Subject: Palm-sized camera quadcopter for beginners

Hello,

We sell consumer electronics under our own brand and have them made under contract. We want a small camera quadcopter for children and first-time pilots, flown from a phone over 2.4 GHz Wi-Fi, indoors or outdoors on dry, calm days. We expect to sell 500,000 a year.

Ready to fly, with its propeller guards on, it must weigh under 100 g and fit the 200 x 200 x 50 mm space in our retail box. It should fly for 0.21 hours (about 12½ minutes) on a charge, hold its place when the pilot lets go, and keep its link at 80 m. We want 5-megapixel pictures and a view of at least 75 degrees.

The guards must come off by hand. With them on, drifting into a wall at 0.3 m/s must not bring the wall or the guard into the blades. If a propeller is blocked, all four motors must lose power within 0.2 s. Owners should be able to replace propellers themselves with a simple tool.

We will sell spare batteries. Swapping one must need no tools, and one put in backwards or upside down must not reach the contacts. Assume a 60 N shove as it is pushed home. Whatever encloses the cell must be flame class V-0. The battery charges in the aircraft from the Micro-USB B cables our customers already own (socket mouth 6.9 x 1.85 mm), and the socket must take a 35 N push.

We choose colour editions late, so the main visible colour should go on near the end of assembly.

Please send us a proposal.

Regards,
Product management

**Design reasoning**

## What 100 g and 12½ minutes ask of the rotors

I design to 88 g with guards, a weight of 0.088 x 9.81 = 0.86 N. Each rotor hovers at 0.22 N.

The propellers are 76.2 mm across. Their four discs cover 0.0182 m², so the ideal hover power is 0.86 N x 4.4 m/s of downwash = 3.8 W. That power rises as the diameter falls. With 60 mm propellers of equal efficiency, hover alone would need about 26,800 rpm and 3.5 V at the motors below, more than the 3.4 V of a sagged cell. The box would admit 91 mm, but torque at equal thrust grows with diameter. The thrust that full power gives on a sagged cell would then need about 2.3 mN m, more than the 2 mN m rating of the motor below.

The rotor axes stand 86 mm apart across and 80 mm along. Neighbouring discs clear each other by 9.8 and 3.8 mm.

## Four small brushed motors

Each propeller sits directly on a bought 8.5 x 20 mm coreless motor with a 1 mm shaft. At 1 mN m an ampere and 0.7 ohm:

- Hover takes about 1.3 A and 1.3 mN m at 16,600 rpm.
- Full power on a sagged cell takes 1.9 A and 1.9 mN m at 20,000 rpm. The rating is 2 and the peak is 5. A fresh cell reaches 22,000 rpm and 1.9 x 1.1² = 2.3 mN m, so full power is then for short bursts only.
- Thrust grows with speed squared, so full power gives 0.86 x (20,000/16,600)² = 1.25 N. That is 1.45 times the weight, enough for calm air.

Brushless motors would outlast these, but each needs a six-transistor bridge, 24 transistors in all. A brushed motor needs one. Brush wear is the price. How many hours of flight it allows isn't shown, and we have to ask you how many you need. The motor's own sintered bushes carry the shaft, so their life has to be tested together with the brushes.

At full power a blocked motor draws 3.8/0.7 = 5.4 A. A shunt under each motor switch lets the processor stop all four when one stays over a limit for 0.1 s. A fixed 3 A would lie above the 2.3 A of full power on a fresh cell, but a blocked motor that idles at under 3 x 0.7 = 2.1 V would never reach it. The limit therefore follows the voltage that the processor gives each motor, at 0.8 A a volt. A blocked motor draws 1/0.7 = 1.4 A a volt, and full power on a fresh cell takes 2.3 A at 3.9 V, or 0.6 A a volt.

A motor starting from rest is over the limit too. With about 1.3 g cm² on its shaft it drops below in roughly 0.06 s if it gets its idle voltage in one step, but a slow ramp would take longer than 0.1 s. The processor therefore starts it in one step, and this has to be tested for false cuts at start-up.

## A cell that sets the fuselage

Hover puts 4 x 1.3 A x 2.65 V = 13.8 W into the motors. With the board and switching losses I allow 19.3 W. Flying 0.21 h then takes 4.1 Wh. A 3.8 V, 1.1 Ah pouch cell holds 4.18 Wh, weighs 22 g and measures 23.6 x 53.4 x 8.5 mm.

A belly hatch would take the place of the downward sensors and the board. A bay under a lift-off top would mean removing the coloured part at every swap. So the pack slides in from the tail, above a floor, with the main board below that floor.

The case is a tray and a lid in flame-rated PA6, which fills a 0.7 mm wall. They are welded ultrasonically, and 0.9 mm stays free above the cell for tape and swelling.

A sprung tongue in the frame, 10 mm wide and 1.4 mm thick, drops behind a ridge on the lid. It rises 0.9 mm to let the ridge pass. I estimate about 7 N to pull the pack past it, with the grip of the contacts on top.

The front half of the lid has 2 mm bevels that pass under gussets in the bay. A reversed or inverted pack has only 0.5 mm chamfers there. The gussets stop it 28 mm short of home at the latest, about 24 mm short of the contact blades.

## One frame from rotor to rotor

Splitting the airframe into an upper and a lower half would put a joint through every arm, and the rotor axes would depend on it. Instead, one PC-ABS moulding forms the battery tunnel, eight struts and four motor pods. Two struts brace each pod, with webs 1.9 mm thick. Three of the four strut pairs have windows over a thicker lower chord that holds a cable channel; the front outer pair has the window without the channel. Two bars over the battery tie the flanks together. The mould needs four slides, which half a million frames a year justify.

The pod holds the lower 6.8 mm of the can. Its eight crush ribs stand at 8.41 mm across, against the can's 8.5.

The top shell is a separate white PC-ABS moulding with four snap hooks. The belly cover, also PC-ABS, is held by four 1.4 x 4.5 mm screws.

## Guards that give before the blades do

Each guard is one PP moulding: an open clip round the pod, two spokes and a 140 degree arc with a straight bar at each end. The arc's inside lies 4.6 mm beyond the blade tips.

If a guard stops the aircraft in 3 mm, the peak force is 0.088 x 0.3²/0.003 = 2.6 N. The weakest spoke section is where its groove begins. If one spoke takes it all, the stress there is 2.6 N x 19 mm / 2.4 mm³ = 21 MPa, below PP's yield of about 30.

Full rings would keep out more, but they add material all round. The arcs alone would leave gaps of about 61 mm at nose and tail, and 30 mm at the sides. A wall could not reach the blades through them; a finger or a chair leg could. As children will fly it, the bars close these gaps at blade height. They are 30 mm long toward nose or tail and 15 mm long at the sides, and the eight of them add 1 g in PP.

Neighbouring bars end about 1 mm apart, so each guard still comes off alone. The unequal lengths make two hands of guard, two of each. One on the wrong pod runs into its neighbour's bar if that is already on. Fitted first, it overlaps that bar by only about 1 mm, which both can give. Its long bar then ends 38.0 mm from the neighbour's axis, where the blades reach 38.1, and a gap of about 16 mm opens at nose or tail. The manual therefore shows the long bars at nose and tail, and has the owner turn every propeller by hand before flying. That doesn't settle it: before release, clip and pod need a key that refuses the wrong hand, which isn't in the model yet.

The bars are as slender as the arcs. I estimate that 1 N on a free end at the nose brings the arc to the blades. A loose aircraft, at 0.86 N, should slide or drift away first, which has to be tested; one held fast will not.

A finger can still come from above or below, where 1 x 1 mm bars 6 mm apart on both sides of the discs would weigh 5.5 g, more than the flight time can carry. Box and manual therefore warn of the blades and ask for an adult beside a child. The hazard stays open all the same, as does that of an aircraft held fast. Closed, stiffer guards would need a lighter aircraft or a stronger cell, so our question to you is whether warnings are enough for your youngest pilots.

## Seeing, holding place and staying cool

The bought 5-megapixel camera sees 82.6 degrees and looks 10 degrees down through the nose bezel. In the rear belly, an optical flow camera sits between an infrared emitter and a receiver. They measure drift and height.

The processor gives off 1 W. A soft pad squeezed from 1.2 to 0.85 mm carries it to an aluminium plate behind seven belly slots. How hot the processor gets, above all on the ground without the rotors' air, must still be worked out.

## Wires in the arms

Each motor's two 0.7 mm leads turn inside the hollow foot and run under the inner strut in a 1 mm channel. Pairs of nibs 0.64 mm apart pinch them there. They are soldered to the underside of the board. The two antennas lie under the rear outer struts, outside the fuselage and its battery. The camera's flexible lead passes a notch in the board's nose.

## Making and mending 500,000 a year

The plastic pieces, apart from sheet, are injection moulded. The heat spreader, shield can and propeller fork are stamped, the boards are etched and reflowed, and the pad, foam and cell insulator are die-cut. Motors, cell, cameras, sensors, connectors, antennas and screws are bought.

1. Press the motors into the frame, then add antennas and feet.
2. Glue in the nose with its camera and light guide.
3. With the frame on its back, lay in the board and power key, and solder the leads.
4. Screw on the belly cover, which already carries the heat spreader.
5. Snap on the top shell, then fit propellers, guards and battery.

Owners are meant to change battery, guards and propellers themselves. A new motor means opening the belly and unsoldering two leads.

## Check against the brief

- **Mass under 100 g:** met, 88 g with guards.
- **200 x 200 x 50 mm:** met, 176.2 x 170.2 x 41.5 mm over arcs and hubs.
- **0.21 h of flight:** to be tested. 4.18/19.3 = 0.22 h, but only if nearly the whole charge is usable. This is the thinnest margin. It ends at 4.18/0.21 = 19.9 W, which only about 2 g more would reach. If the cell gives less than 0.21 x 19.3 = 4.05 Wh in flight, it must give way to one that stores more for its weight, or the mouldings must become lighter.
- **Holding place, and 80 m of link:** to be tested.
- **5 megapixels and 75 degrees:** met by the camera, with 82.6 degrees; whether the guards' bars across the nose stay out of the picture is to be tested. They pass 29 degrees above the lens's axis; if the 82.6 degrees are the diagonal of a 4:3 picture, it reaches 28.
- **Guards off by hand:** to be tested. The clip's wings must be spread to clear the square backs of the pod's barbs.
- **Wall at 0.3 m/s:** to be tested. The guards are slender and meant for a touch, not a crash.
- **Power cut within 0.2 s:** to be tested. The limit lies below a blocked motor's current at every voltage, and acts after 0.1 s.
- **Propellers changed by the owner:** to be tested, with a small fork under the hub. It will be stamped from 1.2 mm steel with a 3.5 mm slot, and come in the box, but it isn't in the model yet. The slot passes the 3.3 mm stem and catches the 4.3 mm hub; the force to draw the hub off its shaft is unknown.
- **Battery swap without tools:** to be tested. No tool is needed, but a fingertip on a 1 mm ridge must overcome both tongue and contacts.
- **No wrong insertion:** met by the shapes; a 60 N shove on a reversed pack against the gussets is still to be tested.
- **60 N on the battery:** to be tested. Two stops take it at about 24 MPa mean pressure, but draft makes the first contact an edge.
- **35 N on the socket:** to be tested. The board passes it to two screw bosses, the rear one bending at about 15 MPa; the solder joints are the open question.
- **V-0 enclosure:** to be tested. The material is a V-0 grade, but its rating must be confirmed at 0.65 mm, which is all that the label's recess leaves of the wall.
- **Micro-USB B charging:** met for the socket's mouth. Cables with thick grips are to be tested, since the sill above stands 0.5 mm beyond the mouth.
- **Late colour:** met; the top shell follows the closed belly.
- **500,000 a year:** met by the choice of processes; moulding and stamping suit that number.

design.py (build123d, millimetres) builds the pieces and their assembly, and ends with product, the parts list, where each made piece names the folder of its shop programs. Its other words: bodies: what moves as one, the first standing still; joins: how the copies of a body hold; joints: a tree, each at 0 in the pose drawn; holds_by: the pair that keeps a setting, or hand, or load; stops: copies that meet at the end of a range; followers: pushed along until they touch; cables: drawn only; order: each copy with the way it comes from, and how far; show: about six seconds of the product at work; set: formed after fitting; comes_out: pulls right out; limbs: a latch, tab or flap that bends as part of its piece; yearly: how many are made in a year; spec: the ratings, loads, sizes and flows of such a product; drives: what moves each axis; tools: tool points with their payload; balances: it walks, flies, swims or balances. Part 1 of 2:

FILE: design.py
"""Mini camera quadcopter: nose toward -y, its left side toward +x, feet on z = 0."""
import functools
from itertools import accumulate
from math import copysign, cos, hypot, radians, sin, sqrt, tan

from build123d import *


# Rotor pattern. A corner is (side, end): side +1 is left, end +1 is the tail.
MOTOR_X, MOTOR_Y = 43, 40
FRONT_LEFT, FRONT_RIGHT, REAR_RIGHT, REAR_LEFT = CORNERS = (1, -1), (-1, -1), (-1, 1), (1, 1)
CLOCKWISE, ANTICLOCKWISE = (FRONT_LEFT, REAR_RIGHT), (FRONT_RIGHT, REAR_LEFT)
POD_AIM = 36  # the way out of a pod, from the x axis
BLADE_AIM = 45

# Moulding
WALL, THIN_WALL = 1.0, 0.9
DRAFT = 0.6
PLAY = 0.1

# Motor: 8520 coreless, 1 mm shaft
CAN_D, CAN_LENGTH, CAN_Z = 8.5, 20, 14
SHAFT_D, SHAFT_OUT = 1.0, 5.3
CAN_HOLE_D, CAN_HOLE_R, CAN_AIM = 1.2, 3.1, 70
CAN_WALL, END_CAP, BUSH_D, BUSH_OUT = 0.3, 2.0, 2.2, 0.3
MAGNET_D, MAGNET_Z, CUP_D, CUP_WALL, CUP_Z = 6.6, (5.5, 18.5), 7.6, 0.35, (3.6, 18)
LEAD_D = 0.7

# Propeller. A station is radius, leading edge, trailing edge, pitch angle, thickness.
PROP_D, BLADE_Z = 76.2, 37.5
HUB_Z, HUB_TOP, HUB_D, STEM_D, NECK_Z = 34.5, 41.5, 4.3, 3.3, (36.5, 37.3)
HUB_BORE, HUB_FLATS = 1.05, 0.91  # three flats in the bore crush on the shaft
HUB_SEAT, HUB_VENT = CAN_Z + CAN_LENGTH + SHAFT_OUT, 0.6  # the bore steps down to its vent, and the step stops on the shaft's tip
BLADE_NOSE, BLADE_TAIL = 0.25, 0.3
TIP_ROUND = 1.2
BLADE = [(1, 1.6, -1.6, 13, 1.3), (4, 2.2, -3.8, 16, 1.2), (7.5, 2.6, -5.7, 17, 1.1), (12, 2.8, -6.3, 16, 1.0),
         (18, 2.3, -5.5, 13, 0.9), (25, 1.6, -4.1, 10, 0.85), (32, 1.1, -3.3, 8, 0.75), (38.5, 0.8, -2.9, 7, 0.7)]
MARK_R, MARK_WIDTH, MARK_SPAN = 4.6, 0.5, (-28, 18)

# Pod and foot
POD_Z, POD_TOP, POD_R, POD_DRAFT = 9.4, 20.8, 5.6, 1.5
FLANGE_R, FLANGE_TOP, POD_PARTING = 6.0, 11.4, 10.2
POD_BORE = CAN_D - 0.05
LEDGE_D, SOCKET_D, POD_GRIP = 6.4, 8.7, 2.2
CRUSH_RIBS, CRUSH_R, CRUSH_D = 8, 0.35, 8.41
FLUTES, FLUTE_D, FLUTE_R, FLUTE_DEPTH = 16, 1.0, 4.2, 1.0
LUG_V, LUG_Z, LUG_R = (1.2, 2.8), (16.6, 19.5), 6.2
POD_BARB, POD_BARB_TOP = [(-1.9, 4), (1.2, 4), (1.2, 5), (-1.3, 5.75), (-1.9, 5.75)], 19.8  # on each flank, square at its back
FOOT_TOP_R, FOOT_R, FOOT_ROUND = 5.8, 4.6, 0.8
FOOT_FLAT_AIM, FOOT_FLAT_R = 54, (3.9, 5.2)
FOOT_GROOVE_AIM, FOOT_GROOVE, FOOT_GROOVE_R, FOOT_GROOVE_TOP = 145, 1.8, 4.3, 7.5
SPIGOT_HIGH, SPIGOT_RING, FOOT_ROOM_D, FOOT_SOLE, SPIGOT_SLOT = 2.8, 0.12, 6.6, 1.8, (2, 3.3)

# Guard
ARC_R, ARC_WIDTH, ARC_Z, ARC_SPAN = 42.7, 2.4, (33.7, 37.7), 140
ARC_BARS = (1, 15), (-1, 30)  # end of the arc and length of its bar: short at the aircraft's side, long at nose or tail
SPOKE_AIM, SPOKE_WIDTH, SPOKE_HIGH = 40, 2.4, 3.0
SPOKE_Z, SPOKE_KNEE, SPOKE_SLOPE, SPOKE_BEND = 14.4, 17.2, 36, 9
GROOVE, GROOVE_DEPTH, GROOVE_START = 1.0, 1.7, 20  # a spoke is solid from the clip through its knee
CLIP_Z, CLIP_TOP, CLIP_WALL, CLIP_GAP, CLIP_LIP_R = 11.5, 22.5, 1.1, 120, 4.55
CLIP_WINDOW_U, CLIP_WINDOW_Z, CLIP_POST = 2.4, (16.5, 19.6), 2.0
WING = [(-0.7, 6), (-2.8, 4.8), (-4.7, 7.3), (-3.8, 7.9)]
WING_TOP = 20.6
CLIP_PINCH, BARB_PLAY = 0.03, 0.05

# Fuselage plan, at the seam between frame and belly
SEAM, SIDE, TAIL_Y = 13.4, 15.9, 28.4
NOSE_Y, NOSE_R, CORNER_R, NOSE_LEAN = -36.8, 36, 6, 10
NOSE_WALL, BAY_HALF = 1.2, 14.5
FLOOR_Z = (15.3, 16.3)
TAIL_NOTCH = [(-6.5, 25.2), (6.5, 25.2), (10.5, 29.5), (-10.5, 29.5)]
# Side view of the joint between frame and top shell: y, z, corner radius
JOINT = [(-50, 21.7, 0), (-31.6, 21.7, 0.8), (-30.2, 25.7, 2.5), (-10.9, 26.4, 0), (-10.7, 28, 0), (10.5, 29.1, 6), (14.6, 27.8, 0), (50, 27.8, 0)]

# Struts: end, inner or not, angle to x, top at the pod, length, top at the body, window's end, recess's end, width below, level length at the body
STRUTS = [(1, True, 45, 17.2, 42, 28.7, 33.6, 38, 2.9, 4.8), (1, False, 30, 18, 30, 27.6, 25, 26.5, 2.9, 2),
          (-1, True, 45, 17.2, 42, 27.9, 33.6, 38, 2.9, 7.2), (-1, False, 29, 18, 30, 25.3, 24, 25.5, 1.9, 2.5)]
WIRED_STRUTS = STRUTS[:3]
STRUT_OFFSET, STRUT_START, STRUT_Z = 3.6, 3, 9.6
CHORD_HIGH, TOP_CHORD, STRUT_WEB, STRUT_RIM, STRUT_RECESS = 2.9, 3.8, 1.9, 1.6, 0.6
WINDOW_START = 7
CHANNEL, CHANNEL_DEPTH = 1.0, 1.8
NIB_AT, NIB_R, NIB_GAP = (8, 17, 26, 33), 0.5, 0.64  # pairs of nibs pinch the motor leads in their channel
ROOT_BLEND = 1.2

# Flanks
WAIST_X, WAIST_Y, WAIST_Z = 14.2, 7.8, (16.3, 27)
SIDE_WINDOW = [(-4.1, 17.8), (4.1, 17.8), (4.7, 25.5), (-4.7, 25.5)]
SILL_X, SILL_Z = 16.8, (14.2, 15.2)
TAB_X, TAB_Z, TAB_Y = (15.1, 16.2), 10.2, (6.9, 8.8)
AIR_SLOT = [(-25.5, 27), (-25.5, 23.4), (-15.8, 23.4), (-14.1, 27)]

# The two bars that tie the flanks over the battery, as left halves in x and z
BAR_Y, BAR_Z, ARCH_Z, ARCH_HALF = (16, 24), 27.4, 28, 5.5
BAR_TOP = [(15, 27.8), (14.5, 27.8), (13, 28.5), (8, 28.5), (6.5, 29.1), (0, 29.1)]
BEAM_Y, BEAM_TOP = (BAR_Y[0], 21), [(14.5, 27.8), (12.8, 29.1), (6, 29.8), (0, 29.8)]  # the bar's front is thick, so that the detent hardly twists it
BAR_HAUNCH = 1.5
TIE_Y, TIE_TOP = (-WAIST_Y, -3.6), [(13.6, 28), (12.2, 28.7), (0, 28.7)]

# Top shell. A row is y, half width, top of the side, the crease's x and z, the crown.
SHELL_ROWS = [(-38.7, 1.9, 22.9, 1.4, 23.6, 23.7), (-38.2, 6.2, 23.1, 4.6, 24.6, 25), (-37.3, 10.2, 23.3, 7.8, 25.4, 26),
              (-36, 13.4, 23.6, 10.5, 26.1, 26.9), (-34, 15.3, 24.3, 12.2, 27, 28.1), (-31, 16.1, 25.4, 13.2, 27.9, 29.1),
              (-26, 16.3, 26.3, 13.6, 28.6, 29.8), (-15, 16.3, 26.9, 13.6, 29.5, 30.8), (0, 16.2, 27.8, 13.4, 30.4, 31.6),
              (13, 16, 28.4, 13.2, 30.8, 31.8), (19, 15.9, 28.5, 13.1, 30.7, 31.6), (23, 15.8, 28.4, 13.1, 30.1, 30.9),
              (26, 15.7, 28.3, 13.2, 29.4, 29.9), (28.4, 15.5, 28.2, 13.4, 28.7, 29)]
SHELL_WAIST = [(15, -10.7), (14.7, 10), (16.4, 16), (18, 16), (18, -10.7)]
SHELL_BASE = 17
SHELL_NOTCH = [(-6.6, 23.3), (6.6, 23.3), (10.4, 29.5), (-10.4, 29.5)]
HOOK_Y, HOOK_WIDTH, HOOK_X, HOOK_Z, BARB = (-12.4, 13.6), 2.6, 13.1, 16.9, 0.65
CATCH_Z, CATCH_ROOM = (18.7, 19.9), 14.9
KEEPER_X, KEEPER_Y = 6, (-28, -16)
LIP_X, LIP_Y = (12, 13.05), (-3.3, 7)

# Belly cover
BELLY_HALF, CHINE_Z, CHINE_IN, BILGE_Z, BILGE_IN = 16.6, 10.0, 0.4, 6.6, 2.8
CHEEK_OUT, CHEEK_Y = 2.0, (-7.5, -13, -26, -28.2)
KEEL = [(-37.4, 12.2), (-33, 9.6), (-27, 8.3), (-15, 7.4), (0, 6.8), (14, 6.6), (21, 7.3), (25.5, 9.2), (29, 12)]
KEEL_HALF, KEEL_STEP = 11.3, 0.9
VENT_PITCH, VENT_WIDTH, VENT_EDGE, VENT_Y = 3, 1.4, 10.2, (-28, 4)
FLUTING_END, FLUTING_Z = 9.4, 7.1
SENSOR_Y, IR_X, IR_D, SURROUND, SURROUND_Z = 12.7, 7, 5.8, 7.7, 6.3
FLOW_CONE, FLOW_HOLE, FLOW_Z = 4.6, 2.2, 7.5
BAFFLE_TOP = 11.5
SCREWS = [(13.4, 17.5, 9.9), (12.2, -29.8, 11.0)]  # x, y, height of the head's seat
SCREW_D, SCREW_LENGTH, HEAD_D, HEAD_HIGH, PILOT_D, BOSS_D = 1.4, 4.5, 2.7, 1.15, 1.1, 3.2

# Nose bezel, in its own frame: z along the lens
LENS_Z, BEZEL_HALF, BEZEL_TOP, BEZEL_WALL, BEZEL_ROUND = 18, 11.7, 5.8, 1.1, 2.5
PANEL_HALF, PANEL_Y, PANEL_DEPTH = 10.2, (-3.7, 4.8), 0.15
RING_D, RING_OUT, RING_MOUTH, LENS_D = 8, 1.4, 6.8, 3.2
LAMP_AT, LAMP_SIZE = (6.9, 1.6), (4.6, 1.8)
CAMERA, CAMERA_Z = 6, (-4.5, -1.1)
BEZEL_EAR, BEZEL_EAR_Y = [(10.4, -2.2), (11.7, -2.6), (11.7, -3.4), (12.9, -4.1), (12.5, -4.9), (10.4, -3.9)], (-0.5, 2.7)
PIPE_Z, PIPE_Y = (-4.9, -2.1), (-3.8, 4.2)

# Main board and what it carries
BOARD_Z, BOARD_T, BOARD_HALF, BOARD_Y = 12.8, 0.8, 14.2, (-34, 23)
BOARD_TOP, BOARD_FLOAT = BOARD_Z + BOARD_T, 0.15
POSTS, POST_D = [(12.6, -25), (12.6, -17), (12.6, 11), (4.6, 21.6)], 1.6
BOSS_LEAD_IN = 0.4
CHIP_AT, CHIP, CHIP_HIGH = (0, -14), 8, 0.9
PAD, PAD_T = 8, 1.2  # squeezed to 0.85, it also holds the board up against the frame's posts
SPREADER_Z, SPREADER_T, SPREADER_HALF, SPREADER_Y = 10.45, 0.6, 9.9, (-27.6, 1.6)
BEARER_Y, PEG_X, PEG_D, STAKE = (-24, -3.7), 4.5, 1.2, (2.2, 0.5)
SHIELD_AT, SHIELD, SHIELD_HIGH, SHIELD_T, SHIELD_VENT = (0, 3), (12, 11), 1.5, 0.2, 1.2
BARO_AT, BARO, FOAM, FOAM_SQUEEZE = (0, 19.5), (2, 2.5, 1), (5, 5, 2), 0.5
FOAM_Z = BOARD_Z - BARO[2] - FOAM[2] + FOAM_SQUEEZE
FLOW_BODY, FLOW_BARREL, SENSOR_PLAY = (5, 5, 3), 3.4, 0.3
PLUG_AT, PLUG, PINS, PIN_PITCH, PIN, PIN_TOP = (4.5, -29.4), (10, 3.4), 5, 2, (0.5, 2.6), 20.2
PIN_POINT = (0.16, 0.6)
RIBBON_AT, RIBBON_STACK, RIBBON_NOTCH, LAMP_Y = (-2, -23.5), 0.7, (4, -32.4), -32.8
LEAD_PAD_X, LEAD_PAD_Y = 10.4, (5.9, 8.3)
LEAD_NOTCH_X, LEAD_NOTCH_Y = 11.8, (4.9, 9.9)
COAX_AT, COAX_HIGH = (8.6, 19.6), 1.5
ANTENNA, ANTENNA_START = (18, 0.9, 0.8), 7
USB_MOUTH, USB_SHELL, USB_BEVEL, USB_DEPTH, USB_X = (6.9, 1.85), (7.5, 2.45), 0.95, 5.2, 16.3  # Micro-USB B receptacle
SWITCH, SWITCH_X, PLUNGER, KEY_TRAVEL = (2.8, 4.6, 1.8), -11.6, (1.8, 2, 1), 0.25
KEY_SIZE, KEY_Z, KEY_OUT, KEY_FLANGE = (8, 2.3), 11.45, 1.2, (10, 1.9)
KEY_PLAY = 0.3  # more than the board's float and the mouldings' scatter, so that only a finger closes the switch

# Battery pack, in its own frame: centred in plan, underside on z = 0
PACK, PACK_ROUND, PACK_EDGE, PACK_SPLIT = (25.6, 60, 10.8), 1.6, 0.5, 5
PACK_WALL = 0.7
PACK_Y, PACK_Z = TAIL_Y - PACK[1] / 2, FLOOR_Z[1]
PACK_BEVEL, PACK_BEVEL_END = 2, -1.6  # the lid's front edges are bevelled to pass the tie's gussets, which stop a pack that is the wrong way round
PACK_LIP, LIP_PLAY = (0.35, 0.5), 0.02
WELD_SHEAR, WELD_DEPTH, WELD_LEAD_IN = 0.2, 0.25, 0.1  # the shear joint's interference, and the heights of its band and its bevel
WELD_TRAP = 0.15  # room over the lip for the melt
GUIDE_X, GUIDE_Y, GUIDE_RAMP = PACK[0] / 2 + 0.2, -27, 3
MOUTH_RAMP_Y, MOUTH_RAMP_Z = (18, 27), (20.7, 21.8)
PACK_STOP_X, PACK_STOP = (9.8, 14.8), (1.6, 1.4)
GRIP_HALF, GRIP_Y, GRIP_HIGH = (6.2, 5.2), (27.6, 29), 1
LABEL, LABEL_Y, LABEL_DEPTH = (22, 48), -1, 0.05
CELL = (23.6, 53.4, 8.5)  # the body of a 1ICP9/24/57, whose top seal is folded over; 0.9 is left above it for tape and swelling
CELL_Y, CELL_ROUND, CELL_TAB_X, CELL_TAB, CELL_TAB_Z = 2.4, 2, 6.5, 4, (2.5, 6)
INSULATOR = (20, 5.4, 0.5)
SAFETY_BOARD, SAFETY_BOARD_Y = (22.8, 7.6, 0.8), -25.2
CONTACTS, CONTACT_MOUTH = (10.4, 4, 4.5), (1.5, 0.8)
CONTACTS_Z = 0.3  # the socket is sunk in the case, so that it passes over the bay's floor and the plug's body
TONGUE_TIP, TONGUE_WIDTH, TONGUE_T, DETENT_Y = 1.8, 10, 1.4, 2.2
DETENT_TOOTH, DETENT_RIDGE, DETENT_LAND, DETENT_PRELOAD = 1, 0.8, 0.5, 0.2
DETENT_SLOPES = 28, 50  # going in and coming out
FLOOR_WINDOWS, FLOOR_WINDOW_WIDTH = [(-23.5, -11), (0.5, BAR_Y[0])], 19

LOW = (Align.CENTER, Align.CENTER, Align.MIN)
LEAN = tan(radians(NOSE_LEAN))
TAPER = tan(radians(DRAFT))


def outline(points, plane=Plane.XY, radius=0):
    """A polygon on a plane; a third number rounds that corner, radius rounds them all."""
    anticlockwise = sum(a[0] * b[1] - a[1] * b[0] for a, b in zip(points, [*points[1:], points[0]])) > 0
    with BuildSketch(plane) as sketch:
        with BuildLine():
            Polyline([p[:2] for p in points][::1 if anticlockwise else -1], close=True)
        make_face()
        for p in points:
            if r := (p[2] if len(p) > 2 else radius):
                fillet(sketch.vertices().sort_by_distance((*p[:2], 0))[0], r)
    return sketch.sketch


def box_between(xs, ys, zs):
    with BuildPart() as box:
        with Locations((min(xs), min(ys), min(zs))):
            Box(*(abs(b - a) for a, b in (xs, ys, zs)), align=Align.MIN)
    return box.part


def pod_place(corner, z=0):
    """On a rotor's axis, x pointing away from the body."""
    side, end = corner
    return Pos(side * MOTOR_X, end * MOTOR_Y, z) * Rot(0, 0, end * (90 - side * (90 - POD_AIM)))


def nose_y(z):
    return NOSE_Y - (z - SEAM) * LEAN


LENS_PLANE = Plane((0, nose_y(LENS_Z), LENS_Z), (1, 0, 0), (0, -1, -LEAN))


def plan(plane, half, nose, inset=0, tail=TAIL_Y, cheek=None):
    """The fuselage from above: straight sides, round corners and a bowed nose."""
    big, small = NOSE_R - inset, CORNER_R - inset
    centre_y = nose + NOSE_R
    corner_x = half - small
    corner_y = centre_y - sqrt((big - small) ** 2 - corner_x**2)
    blend = (corner_x * big / (big - small), centre_y + (corner_y - centre_y) * big / (big - small))
    flank = [(half, corner_y), *(cheek or []), (cheek[-1][0] if cheek else half, tail)]
    with BuildSketch(plane) as sketch:
        with BuildLine():
            Polyline(*flank, *[(-x, y) for x, y in reversed(flank)])
            RadiusArc((-half, corner_y), (-blend[0], blend[1]), -small)
            ThreePointArc((-blend[0], blend[1]), (0, nose + inset), blend)
            RadiusArc(blend, (half, corner_y), -small)
        make_face()
    return sketch.sketch


def evenly(rows, count):
    """Rows at even steps, on curves through the given ones that never overshoot them."""
    steps = [hypot(b[0] - a[0], max(abs(v - u) for u, v in zip(a[1:], b[1:]))) for a, b in zip(rows, rows[1:])]
    rates = [[(v - u) / h for u, v in zip(a, b)] for a, b, h in zip(rows, rows[1:], steps)]
    slopes = [rates[0], *([2 * p * q / (p + q) if p * q > 0 else 0 for p, q in zip(a, b)] for a, b in zip(rates, rates[1:])), rates[-1]]
    starts, out = [0, *accumulate(steps)], []
    for i in range(count):
        s = i * starts[-1] / (count - 1)
        k = max(j for j in range(len(steps)) if starts[j] <= s)
        t, h = (s - starts[k]) / steps[k], steps[k]
        out.append([(1 + 2 * t) * (1 - t) ** 2 * a + t * (1 - t) ** 2 * h * p + t * t * (3 - 2 * t) * b + t * t * (t - 1) * h * q
                    for a, b, p, q in zip(rows[k], rows[k + 1], slopes[k], slopes[k + 1])])
    return out


# ---------------------------------------------------------------- Frame

@functools.cache
def hull(inset=0):
    """The frame's fuselage as a solid: the sides lean in, the nose leans out."""
    with BuildPart() as body:
        loft([plan(Plane.XY.offset(z), SIDE - inset - (z - SEAM) * TAPER, nose_y(z), inset) for z in (SEAM, 31)], ruled=True)
    return body.part


@functools.cache
def under_joint():
    """All that lies below the joint with the top shell."""
    with BuildPart() as below:
        extrude(outline([*JOINT, (JOINT[-1][0], 0, 0), (JOINT[0][0], 0, 0)], Plane.YZ), 60, both=True)
    return below.part


def strut_axes(strut):
    """A left strut's outer face (x from the pod toward the body, y up), its normal, and the way its slide leaves."""
    end, inner, angle = strut[:3]
    along = Vector(-cos(radians(angle)), -end * sin(radians(angle)), 0)
    out = Vector(sin(radians(angle)), -end * cos(radians(angle)), 0) * (1 if inner else -1)
    face = Plane(Vector(MOTOR_X, end * MOTOR_Y, 0) + out * STRUT_OFFSET, along, along.cross(Vector(0, 0, 1)))
    return face, out, Vector(1, 0, 0) if inner else Vector(0, end, 0)


def behind(strut, depth):
    """A plane parallel to a strut's outer face."""
    face, out, _ = strut_axes(strut)
    return Plane(face.origin - out * depth, face.x_dir, face.z_dir)


def strut_knee(strut):
    return strut[4] - strut[9]


def strut_under(strut, s):
    return STRUT_Z + (SEAM - STRUT_Z) * min((s - STRUT_START) / (strut_knee(strut) - STRUT_START), 1)


def strut_over(strut, s):
    low, length, high = strut[3:6]
    return low + (high - low) * (s - STRUT_START) / (length - STRUT_START)


def along_strut(strut, section, start, stop):
    """A section (depth behind the outer face, height over the underside) that follows a strut's underside."""
    face, out, _ = strut_axes(strut)
    stations = [face.from_local_coords((s, strut_under(strut, s))) for s in (start, strut_knee(strut), stop)]
    with BuildPart() as bar:
        for a, b in zip(stations, stations[1:]):
            extrude(outline(section, Plane(a, -out, (-out).cross(Vector(0, 0, 1)))), (b - a).length, dir=b - a)
    return bar.part


def strut_slab(strut):
    """What lies between the two drafted faces of a strut's web."""
    face, out, _ = strut_axes(strut)
    lean = (32 - POD_Z) * TAPER
    with BuildPart() as slab:
        extrude(outline([(0, POD_Z), (STRUT_WEB, POD_Z), (STRUT_WEB - lean, 32), (lean, 32)], Plane(face.origin, -out, (-out).cross(Vector(0, 0, 1)))), 60, both=True)
    return slab.part


def strut_body(strut):
    """A drafted web on a wider lower chord."""
    face, out, _ = strut_axes(strut)
    length, width = strut[4] + 3, strut[8]
    side_view = [*[(s, strut_under(strut, s)) for s in (STRUT_START, strut_knee(strut), length)], (length, strut_over(strut, length)), (STRUT_START, strut[3])]
    with BuildPart() as body:
        extrude(outline(side_view, face), STRUT_WEB, dir=-out)
        add(strut_slab(strut), mode=Mode.INTERSECT)
        if strut in WIRED_STRUTS:
            add(along_strut(strut, [(WALL, 0), (width, 0), (width - 0.05, CHORD_HIGH), (WALL, CHORD_HIGH)], STRUT_START, length))
    return body.part


def strut_pockets(strut, grow=0):
    """The window and the recessed panel round it. Their small ends and their heads follow the slide that forms them."""
    face, out, slide = strut_axes(strut)
    window_end, recess_end = strut[6:8]
    sill = CHORD_HIGH + 0.5
    head = window_end - 3
    window = [(WINDOW_START, strut_under(strut, WINDOW_START) + sill, 0.3), (window_end + 0.6, strut_under(strut, window_end) + sill, 0.7),
              (head, strut_over(strut, head) - TOP_CHORD, 1.8), (WINDOW_START, strut_under(strut, WINDOW_START) + sill + 1.1, 0.3)]
    start = WINDOW_START - 0.6
    recess = [(start, strut_under(strut, start) + sill - 0.3, 0.7), (recess_end, strut_under(strut, recess_end) + sill - 0.3, 0.7),
              (recess_end, strut_over(strut, recess_end) - STRUT_RIM, 0.7), (start, strut_over(strut, start) - STRUT_RIM, 0.7)]
    with BuildPart() as pockets:
        for corners, depth in ((window, STRUT_WEB + PLAY), (recess, STRUT_RECESS + grow)):
            a, b, c, e = (Vector(s, z) for s, z, _ in corners)
            shift = Vector(-depth * slide.dot(face.x_dir) / slide.dot(out), 0)
            floor = [a + (b - a) * shift.X / (b - a).X, b, Axis(e + shift, c - e).intersect(Axis(b, c - b)), e + shift]
            for points, level in (((a, b, c, e), 0), (floor, depth)):
                with BuildSketch(behind(strut, level)):
                    add(outline([(p.X, p.Y, corner[2]) for p, corner in zip(points, corners)]))
                    if grow:
                        offset(amount=grow)
            loft(ruled=True)
    return pockets.part


def channel_plane(strut):
    return behind(strut, strut[8] / 2)


def strut_channel(strut, grow=0):
    """The groove under a strut, from the pod's socket into the belly."""
    middle, half = strut[8] / 2, CHANNEL / 2 + grow
    return along_strut(strut, [(middle - half - 0.04, -1), (middle + half + 0.04, -1), (middle + half - 0.02, CHANNEL_DEPTH + grow), (middle - half + 0.02, CHANNEL_DEPTH + grow)], 2, strut[4] + 3)


def channel_nibs(strut):
    """Round ribs that stand on the channel's roof, in pairs across it."""
    with BuildPart() as nibs:
        for s in NIB_AT:
            for side in (1, -1):
                with Locations(channel_plane(strut).from_local_coords((s, strut_under(strut, s) + 0.15, side * (NIB_GAP / 2 + NIB_R)))):
                    Cone(NIB_R - 0.04, NIB_R, CHANNEL_DEPTH, align=LOW)
    return nibs.part


def root_blend(strut):
    """The blend in the sharp corner between a rear inner strut's back and the flank."""
    length, reach = strut[4] + 3, ROOT_BLEND / tan(radians(45 - strut[2] / 2))
    with BuildPart() as blend:
        for z in (SEAM, 30):
            back, flank = behind(strut, STRUT_WEB - (z - POD_Z) * TAPER - 0.05), SIDE - (z - SEAM) * TAPER - 0.05
            corner = back.origin + back.x_dir * ((flank - back.origin.X) / back.x_dir.X)
            with BuildSketch(Plane.XY.offset(z)):
                add(outline([(p.X, p.Y) for p in (corner, corner + (0, reach), corner - back.x_dir * reach)]))
                with Locations((flank + ROOT_BLEND, corner.Y + reach)):
                    Circle(ROOT_BLEND, mode=Mode.SUBTRACT)
        loft(ruled=True)
        under_top = [(STRUT_START, 0), (length, 0), (length, strut_over(strut, length)), (STRUT_START, strut[3])]
        extrude(outline(under_top, behind(strut, 0)), 10, both=True, mode=Mode.INTERSECT)
    return blend.part


def pod_radius(z):
    return POD_R - (z - FLANGE_TOP) * tan(radians(POD_DRAFT))


def lug_core():
    """The way by which the mould reaches the lugs' undersides, through the flange."""
    root = pod_radius(LUG_Z[0]) - 0.05
    with BuildPart() as core:
        revolve(outline([(root - 0.1, POD_Z - 1), (8, POD_Z - 1), (8, LUG_Z[0]), (root, LUG_Z[0])], Plane.XZ), Axis.Z)
        extrude(outline([(-LUG_V[1] - 0.1, 0), (LUG_V[1] + 0.1, 0), (LUG_V[1], LUG_Z[0]), (-LUG_V[1], LUG_Z[0])], Plane.YZ), 9, dir=(1, 0, 0), mode=Mode.INTERSECT)
    return core.part


def pod_barbs(grow=0):
    """The ribs on a pod's flanks that the guard's clip catches behind; grown, the grooves in the clip."""
    with BuildPart() as barbs:
        with BuildSketch(Plane.XY.offset(POD_PARTING)):
            add(outline(POD_BARB))
            if grow:
                offset(amount=grow, kind=Kind.INTERSECTION)
            mirror(about=Plane.XZ)
        extrude(amount=POD_BARB_TOP + 2 * grow - POD_PARTING, dir=(0, 0, 1), taper=DRAFT)
    return barbs.part


@functools.cache
def pod_body():
    with BuildPart() as pod:
        revolve(outline([(0, POD_Z), (FOOT_TOP_R, POD_Z), (FLANGE_R, POD_PARTING), (FLANGE_R - 0.05, FLANGE_TOP - 0.4), (POD_R, FLANGE_TOP),
                         (pod_radius(POD_TOP), POD_TOP), (0, POD_TOP)], Plane.XZ), Axis.Z)
        add(lug_core(), mode=Mode.SUBTRACT)
        add(pod_barbs())
        with BuildPart() as lugs:
            with Locations((0, 0, LUG_Z[0])):
                Cone(LUG_R, LUG_R - 0.05, LUG_Z[1] - LUG_Z[0], align=LOW)
            add([rib((0, 8), sorted((v * LUG_V[0], v * LUG_V[1])), LUG_Z) for v in (1, -1)], mode=Mode.INTERSECT)
    return pod.part


@functools.cache
def pod_room():
    """The motor's seat with its fluted mouth, the ledge it stops on, and the foot's socket."""
    bore, socket, ledge = POD_BORE / 2, SOCKET_D / 2, LEDGE_D / 2
    with BuildPart() as room:
        revolve(outline([(0, POD_Z), (socket + 0.3, POD_Z), (socket + 0.02, POD_Z + 0.3), (socket - 0.04, CAN_Z - WALL), (ledge + 0.2, CAN_Z - WALL), (ledge, CAN_Z), (bore, CAN_Z),
                         (bore, CAN_Z + POD_GRIP), (bore + 0.1, POD_TOP - 0.4), (bore + 0.25, POD_TOP), (0, POD_TOP)], Plane.XZ), Axis.Z)
        with Locations((0, 0, POD_TOP - FLUTE_DEPTH)), PolarLocations(FLUTE_R, FLUTES):
            Cone(FLUTE_D / 2 - 0.05, FLUTE_D / 2, FLUTE_DEPTH, align=LOW)
        # Crush ribs grip the can over the seat's whole length, most firmly in its straight part
        with BuildPart(mode=Mode.PRIVATE) as crush_rib:
            grip, lead_in = CAN_Z + POD_GRIP, POD_TOP - 0.7
            revolve(outline([(0, CAN_Z), (CRUSH_R, CAN_Z), (CRUSH_R, grip), (CRUSH_R - (lead_in - grip) * TAPER, lead_in), (0, POD_TOP)], Plane.XZ), Axis.Z)
        with PolarLocations(CRUSH_D / 2 + CRUSH_R, CRUSH_RIBS, 180 / FLUTES):
            add(crush_rib.part, mode=Mode.SUBTRACT)
    return room.part


def waist_pockets():
    """The sunk panel in the left flank and the window in it."""
    flare = SIDE + 1.5 - WAIST_X
    with BuildPart() as pockets:
        narrow = WAIST_Y - (SIDE - WAIST_X)
        extrude(outline([(WAIST_X, -narrow), (WAIST_X, narrow), (WAIST_X + flare, narrow + flare), (WAIST_X + flare, -narrow - flare)], Plane.XY.offset(WAIST_Z[0])),
                WAIST_Z[1] - WAIST_Z[0], dir=(0, 0, 1))
        extrude(outline(SIDE_WINDOW, Plane.YZ.offset(WAIST_X), 0.5), WAIST_X - GUIDE_X + 0.1, dir=(-1, 0, 0))
    return pockets.part


def catch_core(y):
    """The way by which the mould reaches a catch's underside, through the floor."""
    half = HOOK_WIDTH / 2 + 0.2
    with BuildPart() as core:
        loft([outline([(GUIDE_X + lean, y - half - 0.1 + lean), (CATCH_ROOM - lean, y - half - 0.1 + lean), (CATCH_ROOM - lean, y + half + 0.1 - lean), (GUIDE_X + lean, y + half + 0.1 - lean)],
                      Plane.XY.offset(z)) for z, lean in ((SEAM, 0), (CATCH_Z[0], 0.1))], ruled=True)
    return core.part


def mirrored(half):
    """A whole outline from its left half."""
    return [*half, *[(-x, z) for x, z in reversed(half)]]


def battery_mouth():
    """The flared mouth of the bay, under the tail bar, which is arched for the pack's detent ridge."""
    with BuildPart() as mouth:
        for y, flare in ((BAR_Y[0], 0), (TAIL_Y + 1, 0.12)):
            half, top = BAY_HALF + 0.12 + flare, BAR_Z + flare
            with BuildSketch(Plane.XZ.offset(-y)):
                add(outline(mirrored([(half, FLOOR_Z[1] - flare), (half, top - BAR_HAUNCH), (half - BAR_HAUNCH, top), (ARCH_HALF + 1 + flare, top), (ARCH_HALF + flare, ARCH_Z + flare)])))
        loft(ruled=True)
    return mouth.part


def tie_core():
    """The way by which the mould reaches the tie's underside, through the floor; its bevels form the gussets."""
    side, gusset = GUIDE_X + 0.15, PACK_BEVEL + 0.25
    with BuildPart() as core:
        extrude(outline(mirrored([(side + 0.12, FLOOR_Z[0]), (side, BAR_Z - gusset), (side - gusset, BAR_Z)]), Plane.XZ.offset(-TIE_Y[0])), TIE_Y[0] - TIE_Y[1])
    return core.part


def detent_ramps(y, z, high):
    """A ridge of the detent in y and z, from the foot of its steep flank. The pack's rises; the tongue's hangs, with a negative height."""
    gentle, steep = (high / tan(radians(angle)) for angle in DETENT_SLOPES)
    crest = steep + copysign(DETENT_LAND, high)
    return [(y, z), (y - steep, z + high), (y - crest, z + high), (y - crest - gentle, z)]


def rib(xs, ys, zs):
    """A drafted block that stands on zs[0] and narrows toward zs[1]."""
    lean = abs(zs[1] - zs[0]) * TAPER
    with BuildPart() as block:
        loft([outline([(xs[0] + k, ys[0] + k), (xs[1] - k, ys[0] + k), (xs[1] - k, ys[1] - k), (xs[0] + k, ys[1] - k)], Plane.XY.offset(z))
              for z, k in zip(zs, (0, lean))], ruled=True)
    return block.part


def flank_tab(grow=0, xs=TAB_X):
    """The skirt below the seam that holds the socket or the key."""
    with BuildPart() as tab:
        extrude(outline([(-TAB_Y[0] - grow, TAB_Z - grow), (TAB_Y[0] + grow, TAB_Z - grow), (TAB_Y[1] + grow, SEAM), (TAB_Y[1] + grow, SILL_Z[0]),
                         (-TAB_Y[1] - grow, SILL_Z[0]), (-TAB_Y[1] - grow, SEAM)], Plane.YZ.offset(xs[0])), xs[1] - xs[0], dir=(1, 0, 0))
    return tab.part


def tail_notch(grow=0):
    """The finger notch in the tail of floor and belly; it narrows upward."""
    sections = []
    for z in (5, FLOOR_Z[1] + 1):
        with BuildSketch(Plane.XY.offset(z)) as section:
            add(outline(TAIL_NOTCH))
            offset(amount=grow + (SEAM - z) * 2 * TAPER, kind=Kind.INTERSECTION)
        sections.append(section.sketch)
    with BuildPart() as notch:
        loft(sections, ruled=True)
    return notch.part


@functools.cache
def bay():
    """The room above the floor, open at the top and at the tail."""
    with BuildPart() as room:
        loft([plan(Plane.XY.offset(z), BAY_HALF + (z - FLOOR_Z[1]) * TAPER, nose_y(z), NOSE_WALL, TAIL_Y + 5) for z in (FLOOR_Z[1], 33)], ruled=True)
    return room.part


def board_room(grow=0):
    """The room under the floor."""
    with BuildPart() as room:
        extrude(plan(Plane.XY.offset(SEAM - 1), BAY_HALF + 0.22 + grow, NOSE_Y, NOSE_WALL - grow, TAIL_Y - WALL + grow), FLOOR_Z[0] - SEAM + 1 + grow, dir=(0, 0, 1))
        add(tail_notch(WALL - grow), mode=Mode.SUBTRACT)
    return room.part


def nose_opening():
    with BuildPart() as opening:
        add(box_between((-BEZEL_HALF - PLAY, BEZEL_HALF + PLAY), (-45, -31), (FLOOR_Z[0], 31)))
        add(hull(NOSE_WALL + 0.1), mode=Mode.SUBTRACT)
        add(box_between((-BEZEL_HALF - PLAY, BEZEL_HALF + PLAY), (-45, -32), (SEAM - 1, FLOOR_Z[0])))
    return opening.part


@functools.cache
def make_frame():
    with BuildPart() as half:
        # Left flank with its four struts, cut to the joint with the top shell
        add(hull())
        split(bisect_by=Plane.YZ)
        add([strut_body(strut) for strut in STRUTS])
        add(root_blend(STRUTS[0]))
        with BuildPart(mode=Mode.SUBTRACT):
            add(box_between((0, SIDE + 0.6), (-45, 35), (FLOOR_Z[1], 35)))
            add(under_joint(), mode=Mode.SUBTRACT)
        add(box_between((WAIST_X, SILL_X), (-TAB_Y[1], TAB_Y[1]), SILL_Z))
        add([bay(), board_room(), tail_notch(), nose_opening()], mode=Mode.SUBTRACT)
        extrude(outline(AIR_SLOT, Plane.YZ.offset(GUIDE_X)), 3.2, dir=(1, 0, 0), mode=Mode.SUBTRACT)
        with BuildPart():
            add(flank_tab())
            add(rib(TAB_X, (-10, 10), (SILL_Z[0], TAB_Z)), mode=Mode.INTERSECT)
        # The waist, with a ramp, and a rib guide the battery; two bars over it tie the flanks where the inner struts pull on them
        with BuildPart() as guides:
            extrude(outline([(GUIDE_X, -WAIST_Y), (BAY_HALF + 0.6, -WAIST_Y), (BAY_HALF + 0.6, WAIST_Y + GUIDE_RAMP), (GUIDE_X, WAIST_Y)], Plane.XY.offset(FLOOR_Z[1])), 14, taper=DRAFT)
            add(rib((GUIDE_X, BAY_HALF + 0.6), (GUIDE_Y - 0.55, GUIDE_Y + 0.55), (FLOOR_Z[1], 22)))
            add(under_joint(), mode=Mode.INTERSECT)
        for ys, top in ((BAR_Y, BAR_TOP), (BEAM_Y, BEAM_TOP), (TIE_Y, TIE_TOP)):
            extrude(outline([(0, BAR_Z - 3), (top[0][0], BAR_Z - 3), *top], Plane.XZ.offset(-ys[0])), ys[0] - ys[1])
        # The battery's stop is low, and tied to floor and flank
        pack_nose, (inner, outer), (deep, high) = PACK_Y - PACK[1] / 2, PACK_STOP_X, PACK_STOP
        extrude(outline([(inner, pack_nose), (outer, pack_nose), (outer - 1, pack_nose - deep), (inner, pack_nose - deep)], Plane.XY.offset(FLOOR_Z[1])), high)
        add([battery_mouth(), tie_core(), waist_pockets(), *(strut_pockets(strut) for strut in STRUTS)], mode=Mode.SUBTRACT)
        # A ramp in the mouth centres the battery before it reaches the shell's hooks
        wall = BAY_HALF + 0.4
        extrude(outline([(GUIDE_X, BAR_Y[0]), (wall, BAR_Y[0]), (wall, MOUTH_RAMP_Y[1]), (GUIDE_X + 0.03, MOUTH_RAMP_Y[0])], Plane.XY.offset(MOUTH_RAMP_Z[0])),
                MOUTH_RAMP_Z[1] - MOUTH_RAMP_Z[0], dir=(0, 0, 1))
        # Catches for the top shell's hooks
        catch_x = HOOK_X + THIN_WALL + 0.05
        for y in HOOK_Y:
            add(catch_core(y), mode=Mode.SUBTRACT)
            extrude(outline([(catch_x, CATCH_Z[0]), (CATCH_ROOM, CATCH_Z[0]), (CATCH_ROOM, CATCH_Z[1] + 1), (catch_x, CATCH_Z[0] + 0.4)], Plane.XZ.offset(-y)),
                    HOOK_WIDTH / 2, both=True)
        # Pods and cable ways
        places = [pod_place(corner) for corner in (FRONT_LEFT, REAR_LEFT)]
        add([place * pod_body() for place in places])
        add([place * pod_room() for place in places] + [strut_channel(strut) for strut in WIRED_STRUTS], mode=Mode.SUBTRACT)
        add([channel_nibs(strut) for strut in STRUTS if strut[1]])
        # Screw bosses, which lead the board in, and posts that bear on it
        for x, y, seat in SCREWS:
            with Locations((x, y, seat + THIN_WALL + BOSS_LEAD_IN)):
                Cone(BOSS_D / 2, BOSS_D / 2 + 0.06, FLOOR_Z[0] - seat - THIN_WALL - BOSS_LEAD_IN, align=LOW)
            with Locations((x, y, seat + THIN_WALL)):
                Cone(BOSS_D / 2 - BOSS_LEAD_IN, BOSS_D / 2, BOSS_LEAD_IN, align=LOW)
                Cone(PILOT_D / 2 + 0.03, PILOT_D / 2 - 0.03, SCREW_LENGTH, align=LOW, mode=Mode.SUBTRACT)
        with Locations([(x, y, BOARD_TOP) for x, y in POSTS]):
            Cylinder(POST_D / 2, FLOOR_Z[0] - BOARD_TOP, align=LOW)
    with BuildPart() as frame:
        add(half.part)
        mirror(half.part, Plane.YZ)
        # Notches for the charging socket, bevelled like it, and for the power key
        wide, top = USB_SHELL[0] / 2 + BOARD_FLOAT + 1.5 * PLAY, BOARD_Z + 2 * PLAY
        extrude(outline(mirrored([(wide, TAB_Z), (wide, top - USB_BEVEL), (wide - USB_BEVEL, top)]), Plane.YZ.offset(BAY_HALF + 0.3)), SILL_X - BAY_HALF, dir=(1, 0, 0), mode=Mode.SUBTRACT)
        wide = KEY_SIZE[0] / 2 + PLAY
        add(box_between((-BAY_HALF - 0.3, -SILL_X), (-wide, wide), (TAB_Z, KEY_Z + KEY_SIZE[1] / 2 + PLAY)), mode=Mode.SUBTRACT)
        # Floor windows and the way for camera and plug
        with BuildSketch(Plane.XY.offset(FLOOR_Z[0])):
            for y0, y1 in FLOOR_WINDOWS:
                with Locations((0, (y0 + y1) / 2)):
                    RectangleRounded(FLOOR_WINDOW_WIDTH, y1 - y0, 2)
            add(outline([(-6.4, -40), (PACK_STOP_X[0], -40), (PACK_STOP_X[0], PLUG_AT[1] + 2.2), (-6.4, PLUG_AT[1] + 2.2)], radius=0.6))
        extrude(amount=FLOOR_Z[1] - FLOOR_Z[0], dir=(0, 0, 1), mode=Mode.SUBTRACT)
        # The battery's sprung detent
        add(box_between((-TONGUE_WIDTH / 2, TONGUE_WIDTH / 2), (TONGUE_TIP, BAR_Y[0]), (ARCH_Z, ARCH_Z + TONGUE_T)))
        extrude(outline(detent_ramps(DETENT_Y, ARCH_Z, -DETENT_TOOTH), Plane.YZ), TONGUE_WIDTH / 2 - 0.5, both=True)
    return frame.part


# ---------------------------------------------------------------- Top shell

def shell_section(y, half, side_z, crease_x, crease_z, crown_z, base):
    skirt = half + (side_z - base) * 0.015
    bulge = 0.09
    shoulder = ((half + crease_x) / 2 + bulge * (crease_z - side_z), (side_z + crease_z) / 2 + bulge * (half - crease_x))
    with BuildSketch(Plane.XZ.offset(-y)) as section:
        with BuildLine():
            Polyline((-half, side_z), (-skirt, base), (skirt, base), (half, side_z))
            ThreePointArc((half, side_z), shoulder, (crease_x, crease_z))
            ThreePointArc((crease_x, crease_z), (0, crown_z), (-crease_x, crease_z))
            ThreePointArc((-crease_x, crease_z), (-shoulder[0], shoulder[1]), (-half, side_z))
        make_face()
    return section.sketch


@functools.cache
def shell_body(inset=0):
    """The top shell as a solid; with an inset, the room inside it."""
    nose, tail, widest = SHELL_ROWS[0][0], SHELL_ROWS[-1][0], max(row[1] for row in SHELL_ROWS)
    rows = [(y + inset * (1 - (y - nose) / (tail - nose)) ** 3, half * (1 - inset / widest), side_z - 0.4 * inset, crease_x * (1 - 0.6 * inset / widest),
             crease_z - inset * (0.5 + 0.5 * half / widest), crown_z - inset * (0.5 + 0.55 * half / widest), SHELL_BASE - inset)
            for y, half, side_z, crease_x, crease_z, crown_z in evenly(SHELL_ROWS, 30)]
    with BuildPart() as body:
        loft([shell_section(*row) for row in rows])
        if inset:
            add(box_between((-20, 20), (tail - 1.5 * inset, tail + 1), (0, 40)), mode=Mode.SUBTRACT)
    return body.part


def bezel_outline(grow=0):
    half, top = BEZEL_HALF + grow, BEZEL_TOP + grow
    return [(-half, -8, 0), (half, -8, 0), (half, top, BEZEL_ROUND + grow), (-half, top, BEZEL_ROUND + grow)]


def shell_cutouts():
    """The opening round the bezel and the finger notch in the tail."""
    with BuildPart() as cutouts:
        extrude(outline(bezel_outline(PLAY), LENS_PLANE.offset(-4.2)), 7, dir=LENS_PLANE.z_dir)
        extrude(outline(SHELL_NOTCH, Plane.XY.offset(SHELL_BASE), 0.8), 15, dir=(0, 0, 1))
    return cutouts.part


def hook_barb(y):
    """A long lead-in under a square ledge."""
    face, ledge = HOOK_X + THIN_WALL, CATCH_Z[0] - 0.05
    with BuildPart() as barb:
        extrude(outline([(face - 0.3, HOOK_Z), (face - 0.05, HOOK_Z), (face + BARB, ledge - 0.4), (face + BARB, ledge), (face - 0.3, ledge)], Plane.XZ.offset(-y)), HOOK_WIDTH / 2 - 0.2, both=True)
    return barb.part


@functools.cache
def shell_fittings():
    """Four hooks, two lips that locate the shell between the flanks, and ribs over battery and bezel."""
    with BuildPart() as fittings:
        for y in HOOK_Y:
            add(rib((HOOK_X - 0.2, HOOK_X + THIN_WALL + 0.12), (y - HOOK_WIDTH / 2, y + HOOK_WIDTH / 2), (32, HOOK_Z)))
            add(hook_barb(y))
            with BuildPart():
                add(box_between((HOOK_X + 0.5, SIDE + 1 if y < 0 else SHELL_WAIST[1][0] + 0.4), (y - HOOK_WIDTH / 2 + 0.1, y + HOOK_WIDTH / 2 - 0.1), (SHELL_BASE, 32)))
                add(under_joint(), mode=Mode.SUBTRACT)
        add(rib(LIP_X, LIP_Y, (32, BAR_Z)))
        add(rib((KEEPER_X - 0.55, KEEPER_X + 0.55), KEEPER_Y, (32, BAR_Z)))
        add(rib((KEEPER_X - 0.55, KEEPER_X + 0.55), (-36.7, -34), (30, 23.2)))
        mirror(fittings.part, Plane.YZ)
    return fittings.part


@functools.cache
def make_top_shell():
    with BuildPart() as shell:
        add(shell_body())
        add([shell_body(WALL), under_joint(), shell_cutouts()], mode=Mode.SUBTRACT)
        for side in (1, -1):
            extrude(outline([(side * x, y) for x, y in SHELL_WAIST], Plane.XY.offset(SHELL_BASE)), 16, mode=Mode.SUBTRACT)
        with BuildPart():
            add(shell_fittings())
            add(shell_body(WALL / 2), mode=Mode.INTERSECT)
    return shell.part

# ---------------------------------------------------------------- Belly cover

def over_keel(lift):
    """All that lies above the belly's side view, raised by lift."""
    with BuildPart() as above:
        with BuildSketch(Plane.YZ):
            with BuildLine():
                Spline([(y, z + lift * (1 + (abs(y + 4) / 33) ** 4 * 0.25)) for y, z in KEEL])
                ends = [(y, z + lift * (1 + (abs(y + 4) / 33) ** 4 * 0.25)) for y, z in (KEEL[0], KEEL[-1])]
                Polyline(ends[0], (ends[0][0], 20), (ends[1][0], 20), ends[1])
            make_face()
        extrude(amount=25, both=True)
    return above.part


@functools.cache
def belly_body(inset=0):
    """The belly as a solid, with its air scoops and its keel; with an inset, the room inside it."""
    def level(z, narrower, cheek, shorter):
        half = BELLY_HALF - narrower - inset
        scoop = [(half + cheek, CHEEK_Y[2] + 0.5 * inset), (half + cheek, CHEEK_Y[1]), (half, CHEEK_Y[0])]
        return plan(Plane.XY.offset(z), SIDE - narrower - inset, NOSE_Y + shorter, inset, TAIL_Y - inset - narrower / 4, scoop)

    with BuildPart() as tub:
        loft([level(BILGE_Z - 1, BILGE_IN + 0.7, 0.3, 1.5), level(CHINE_Z + 0.3 * inset, CHINE_IN, 0.7, 0.7), level(SEAM, 0, CHEEK_OUT, 0)], ruled=True)
    with BuildPart() as keel:
        add(over_keel(inset))
        half = KEEL_HALF - 0.8 * inset
        extrude(outline([(-half + 0.2, 5), (half - 0.2, 5), (half + 0.9, 14), (-half - 0.9, 14)], Plane.XZ), 45, both=True, mode=Mode.INTERSECT)
        add(over_keel(inset + KEEL_STEP))
    with BuildPart() as body:
        add(tub.part)
        add(keel.part, mode=Mode.INTERSECT)
        add(tail_notch(inset), mode=Mode.SUBTRACT)
    return body.part


def vent_sketch(stop):
    """Seven slots; the outer two are wider and rounded at the nose."""
    with BuildSketch() as vents:
        with Locations((0, (VENT_Y[0] + stop) / 2)), GridLocations(VENT_PITCH, 1, 5, 1):
            Rectangle(VENT_WIDTH, stop - VENT_Y[0])
        for side in (1, -1):
            inner, outer = side * (3 * VENT_PITCH - VENT_WIDTH / 2), side * VENT_EDGE
            add(outline([(inner, VENT_Y[0], 0), (outer, VENT_Y[0], 1.6), (outer, stop, 0), (inner, stop, 0)]))
    return vents.sketch


@functools.cache
def belly_fittings():
    """Screw bosses, board posts, light baffles, the foam's seat and the bearers of the heat spreader."""
    with BuildPart() as fittings:
        for x, y, seat in SCREWS:
            with Locations((x, y, 5), (-x, y, 5)):
                Cone(HEAD_D / 2 + 1.15, HEAD_D / 2 + 1.05, seat + THIN_WALL - 5, align=LOW)
        with Locations([(side * x, y, 5) for x, y in POSTS for side in (1, -1)]):
            Cone(POST_D / 2 + 0.1, POST_D / 2, BOARD_Z - 5, align=LOW)
        with Locations((IR_X, SENSOR_Y, 5), (-IR_X, SENSOR_Y, 5)):
            Cone(IR_D / 2 + 1.15, IR_D / 2 + 1.0, BAFFLE_TOP - 5, align=LOW)
        with Locations((0, SENSOR_Y, 5)):
            Cylinder(FLOW_CONE / 2 + 0.4, FLOW_Z + THIN_WALL - 5, align=LOW)
        add(box_between((-VENT_EDGE - 0.5, VENT_EDGE + 0.5), (VENT_Y[1], FLUTING_END + 0.3), (5, FLUTING_Z + WALL)))
        for across, along in ((FOAM[0] / 2, 0.55), (0.55, FOAM[1] / 2)):
            add(Pos(BARO_AT) * rib((-across, across), (-along, along), (5, FOAM_Z)))
        for y in BEARER_Y:
            add(rib((-VENT_EDGE - 0.6, VENT_EDGE + 0.6), (y - 0.75, y + 0.75), (5, SPREADER_Z)))
            with Locations((PEG_X, y, SPREADER_Z), (-PEG_X, y, SPREADER_Z)):
                Cylinder(PEG_D / 2, SPREADER_T, align=LOW)
    return fittings.part


@functools.cache
def make_belly_cover(staked=True):
    """Its four pegs are heat-staked over the heat spreader; before that they are plain, and longer."""
    with BuildPart() as belly:
        add(belly_body())
        add(belly_body(WALL), mode=Mode.SUBTRACT)
        # Vents, which run on toward the sensors as shallow flutes
        extrude(vent_sketch(VENT_Y[1]), 12, dir=(0, 0, 1), mode=Mode.SUBTRACT)
        extrude(vent_sketch(FLUTING_END), FLUTING_Z, dir=(0, 0, 1), mode=Mode.SUBTRACT)
        with BuildPart():
            add(belly_fittings())
            add(belly_body(WALL * 0.8), mode=Mode.INTERSECT)
        # Oval surround of the three optical openings
        with BuildSketch(Plane.XY.offset(SURROUND_Z)):
            with Locations((0, SENSOR_Y)):
                SlotCenterToCenter(2 * IR_X, SURROUND)
        extrude(amount=WALL)
        with Locations((IR_X, SENSOR_Y, SURROUND_Z), (-IR_X, SENSOR_Y, SURROUND_Z)):
            Cone(IR_D / 2 + 0.2, IR_D / 2 + 0.07, 6, align=LOW, mode=Mode.SUBTRACT)
        with Locations((0, SENSOR_Y, SURROUND_Z)):
            Cone(FLOW_CONE / 2, FLOW_HOLE / 2, FLOW_Z - SURROUND_Z, align=LOW, mode=Mode.SUBTRACT)
            Cylinder(FLOW_HOLE / 2, 4, align=LOW, mode=Mode.SUBTRACT)
        for x, y, seat in SCREWS:
            with Locations((x, y, 5), (-x, y, 5)):
                Cone(HEAD_D / 2 + 0.22, HEAD_D / 2 + 0.1, seat - 5, align=LOW, mode=Mode.SUBTRACT)
                Cylinder(SCREW_D / 2 + 0.1, seat + 2 - 5, align=LOW, mode=Mode.SUBTRACT)
        tab = flank_tab(PLAY, (BAY_HALF - 0.3, 20))
        add([tab, mirror(tab, Plane.YZ, mode=Mode.PRIVATE)], mode=Mode.SUBTRACT)
        across = STAKE[0] if staked else PEG_D
        with Locations([(side * PEG_X, y, SPREADER_Z + SPREADER_T) for y in BEARER_Y for side in (1, -1)]):
            Cylinder(across / 2, STAKE[1] * (STAKE[0] / across) ** 2, align=LOW)
    return belly.part


# ---------------------------------------------------------------- Nose

def nose_slab(inset):
    """What lies behind the nose's face, set in by inset, in the bezel's frame."""
    with BuildPart() as slab:
        extrude(plan(Plane((0, 20, 0), (1, 0, 0), (0, 1, 0)), SIDE - 0.05 - inset, 0, inset, 12), 40, dir=(0, -1, 0))
    return slab.part


@functools.cache
def make_bezel():
    with BuildPart() as bezel:
        extrude(outline(bezel_outline(), Plane.XY.offset(-5)), 6, dir=(0, 0, 1))
        add(nose_slab(0), mode=Mode.INTERSECT)
        add(nose_slab(BEZEL_WALL), mode=Mode.SUBTRACT)
        split(bisect_by=LENS_PLANE.to_local_coords(Face.make_rect(60, 90, Plane.XY.offset(SEAM))))
        with BuildPart(mode=Mode.SUBTRACT):
            with BuildSketch(Plane.XY.offset(-3)):
                with Locations((0, sum(PANEL_Y) / 2)):
                    RectangleRounded(2 * PANEL_HALF, PANEL_Y[1] - PANEL_Y[0], 1.8)
            extrude(amount=4)
            add(nose_slab(PANEL_DEPTH), mode=Mode.SUBTRACT)
        # Ears that lie behind the frame's cheeks
        for side in (1, -1):
            extrude(outline([(side * x, z) for x, z in BEZEL_EAR], Plane.XZ.offset(-BEZEL_EAR_Y[1])), BEZEL_EAR_Y[1] - BEZEL_EAR_Y[0])
        # Lens ring with its stepped hood, and the camera's pocket
        with Locations((0, 0, CAMERA_Z[1])):
            Cone(RING_D / 2 + 0.2, RING_D / 2, RING_OUT - CAMERA_Z[1], align=LOW)
        with BuildSketch(Plane.XY.offset(CAMERA_Z[1])):
            Rectangle(CAMERA + 2 * (BEZEL_WALL + PLAY), CAMERA + 2 * (BEZEL_WALL + PLAY))
        extrude(amount=-1.8)
        add(box_between(*[(-CAMERA / 2 - PLAY, CAMERA / 2 + PLAY)] * 2, CAMERA_Z), mode=Mode.SUBTRACT)
        hood = [(LENS_D / 2 + (RING_MOUTH - LENS_D) / 2 * (k + step) / 3, RING_OUT * (k + rise) / 3) for k in range(3) for step, rise in ((0.4, 0), (1, 1))]
        revolve(outline([(0, CAMERA_Z[1]), (LENS_D / 2, CAMERA_Z[1]), (LENS_D / 2, 0), *hood, (0, RING_OUT)], Plane.XZ), Axis.Z, mode=Mode.SUBTRACT)
        with BuildSketch(Plane.XY.offset(-3)):
            with Locations(LAMP_AT):
                SlotOverall(*LAMP_SIZE, rotation=90)
        extrude(amount=4, mode=Mode.SUBTRACT)
    return bezel.part


@functools.cache
def make_light_guide():
    """A plug in the bezel's window, on a wedge whose foot stands over the lamp and whose matt back throws the light forward."""
    with BuildPart() as guide:
        with BuildSketch(Plane.XY.offset(PIPE_Z[1])):
            with Locations(LAMP_AT):
                SlotOverall(LAMP_SIZE[0] - 1.5 * PLAY, LAMP_SIZE[1] - 1.5 * PLAY, rotation=90)
        extrude(amount=2)
        add(nose_slab(PANEL_DEPTH), mode=Mode.INTERSECT)
        back, front = PIPE_Z
        extrude(outline([(PIPE_Y[0], back), (PIPE_Y[1], front - 0.6), (PIPE_Y[1], front), (PIPE_Y[0], front)], Plane.YZ.offset(LAMP_AT[0])),
                LAMP_SIZE[1] / 2 + 0.2, both=True)
    return guide.part


def make_camera():
    with BuildPart() as camera:
        add(box_between(*[(-CAMERA / 2, CAMERA / 2)] * 2, CAMERA_Z))
        with Locations((0, 0, CAMERA_Z[1])):
            Cylinder(LENS_D / 2 - 0.05, -CAMERA_Z[1], align=LOW)
        with Locations((0, 0, 1.7)):
            Sphere(2, mode=Mode.SUBTRACT)
    return camera.part


# ---------------------------------------------------------------- Rotors, feet and guards

def make_motor_stator():
    """Can, end cap with the brushes, bearing tube with two sintered bushes, and the fixed magnet."""
    r, inner, bush, bore = CAN_D / 2, CAN_D / 2 - CAN_WALL, BUSH_D / 2, SHAFT_D / 2 + 0.02
    top, tube = CAN_LENGTH, bush - 0.2
    with BuildPart() as stator:
        revolve(outline([(0, 0, 0), (r, 0, 0.2), (r, top, 0.4), (bush, top, 0), (bush, top + BUSH_OUT, 0), (bore, top + BUSH_OUT, 0), (bore, top - 2, 0), (tube, top - 2, 0),
                         (tube, MAGNET_Z[0] + 2, 0), (bore, MAGNET_Z[0] + 2, 0), (bore, MAGNET_Z[0], 0), (MAGNET_D / 2, MAGNET_Z[0], 0), (MAGNET_D / 2, MAGNET_Z[1], 0),
                         (bush + 0.4, MAGNET_Z[1], 0), (bush + 0.4, top - CAN_WALL, 0), (inner, top - CAN_WALL, 0), (inner, END_CAP, 0), (0, END_CAP, 0)], Plane.XZ), Axis.Z)
        with Locations((0, 0, top - CAN_WALL)), PolarLocations(CAN_HOLE_R, 2):
            Cylinder(CAN_HOLE_D / 2, CAN_WALL, align=LOW, mode=Mode.SUBTRACT)
    return stator.part


def make_motor_rotor():
    """Shaft, commutator, hub and the self-supporting copper cup."""
    r, cup, top = SHAFT_D / 2, CUP_D / 2, CAN_LENGTH + SHAFT_OUT
    foot, hub = END_CAP + 0.05, CUP_Z[0] + 1.2
    with BuildPart() as rotor:
        revolve(outline([(0, foot), (0.9, foot), (0.9, CUP_Z[0]), (cup, CUP_Z[0]), (cup, CUP_Z[1]), (cup - CUP_WALL, CUP_Z[1]), (cup - CUP_WALL, hub), (1, hub),
                         (1, MAGNET_Z[0] - 0.05), (r, MAGNET_Z[0] - 0.05), (r, top - 0.15), (r - 0.15, top), (0, top)], Plane.XZ), Axis.Z)
    return rotor.part


def blade_under(station, y):
    return BLADE_Z + (y - 0.5) * tan(radians(station[3]))
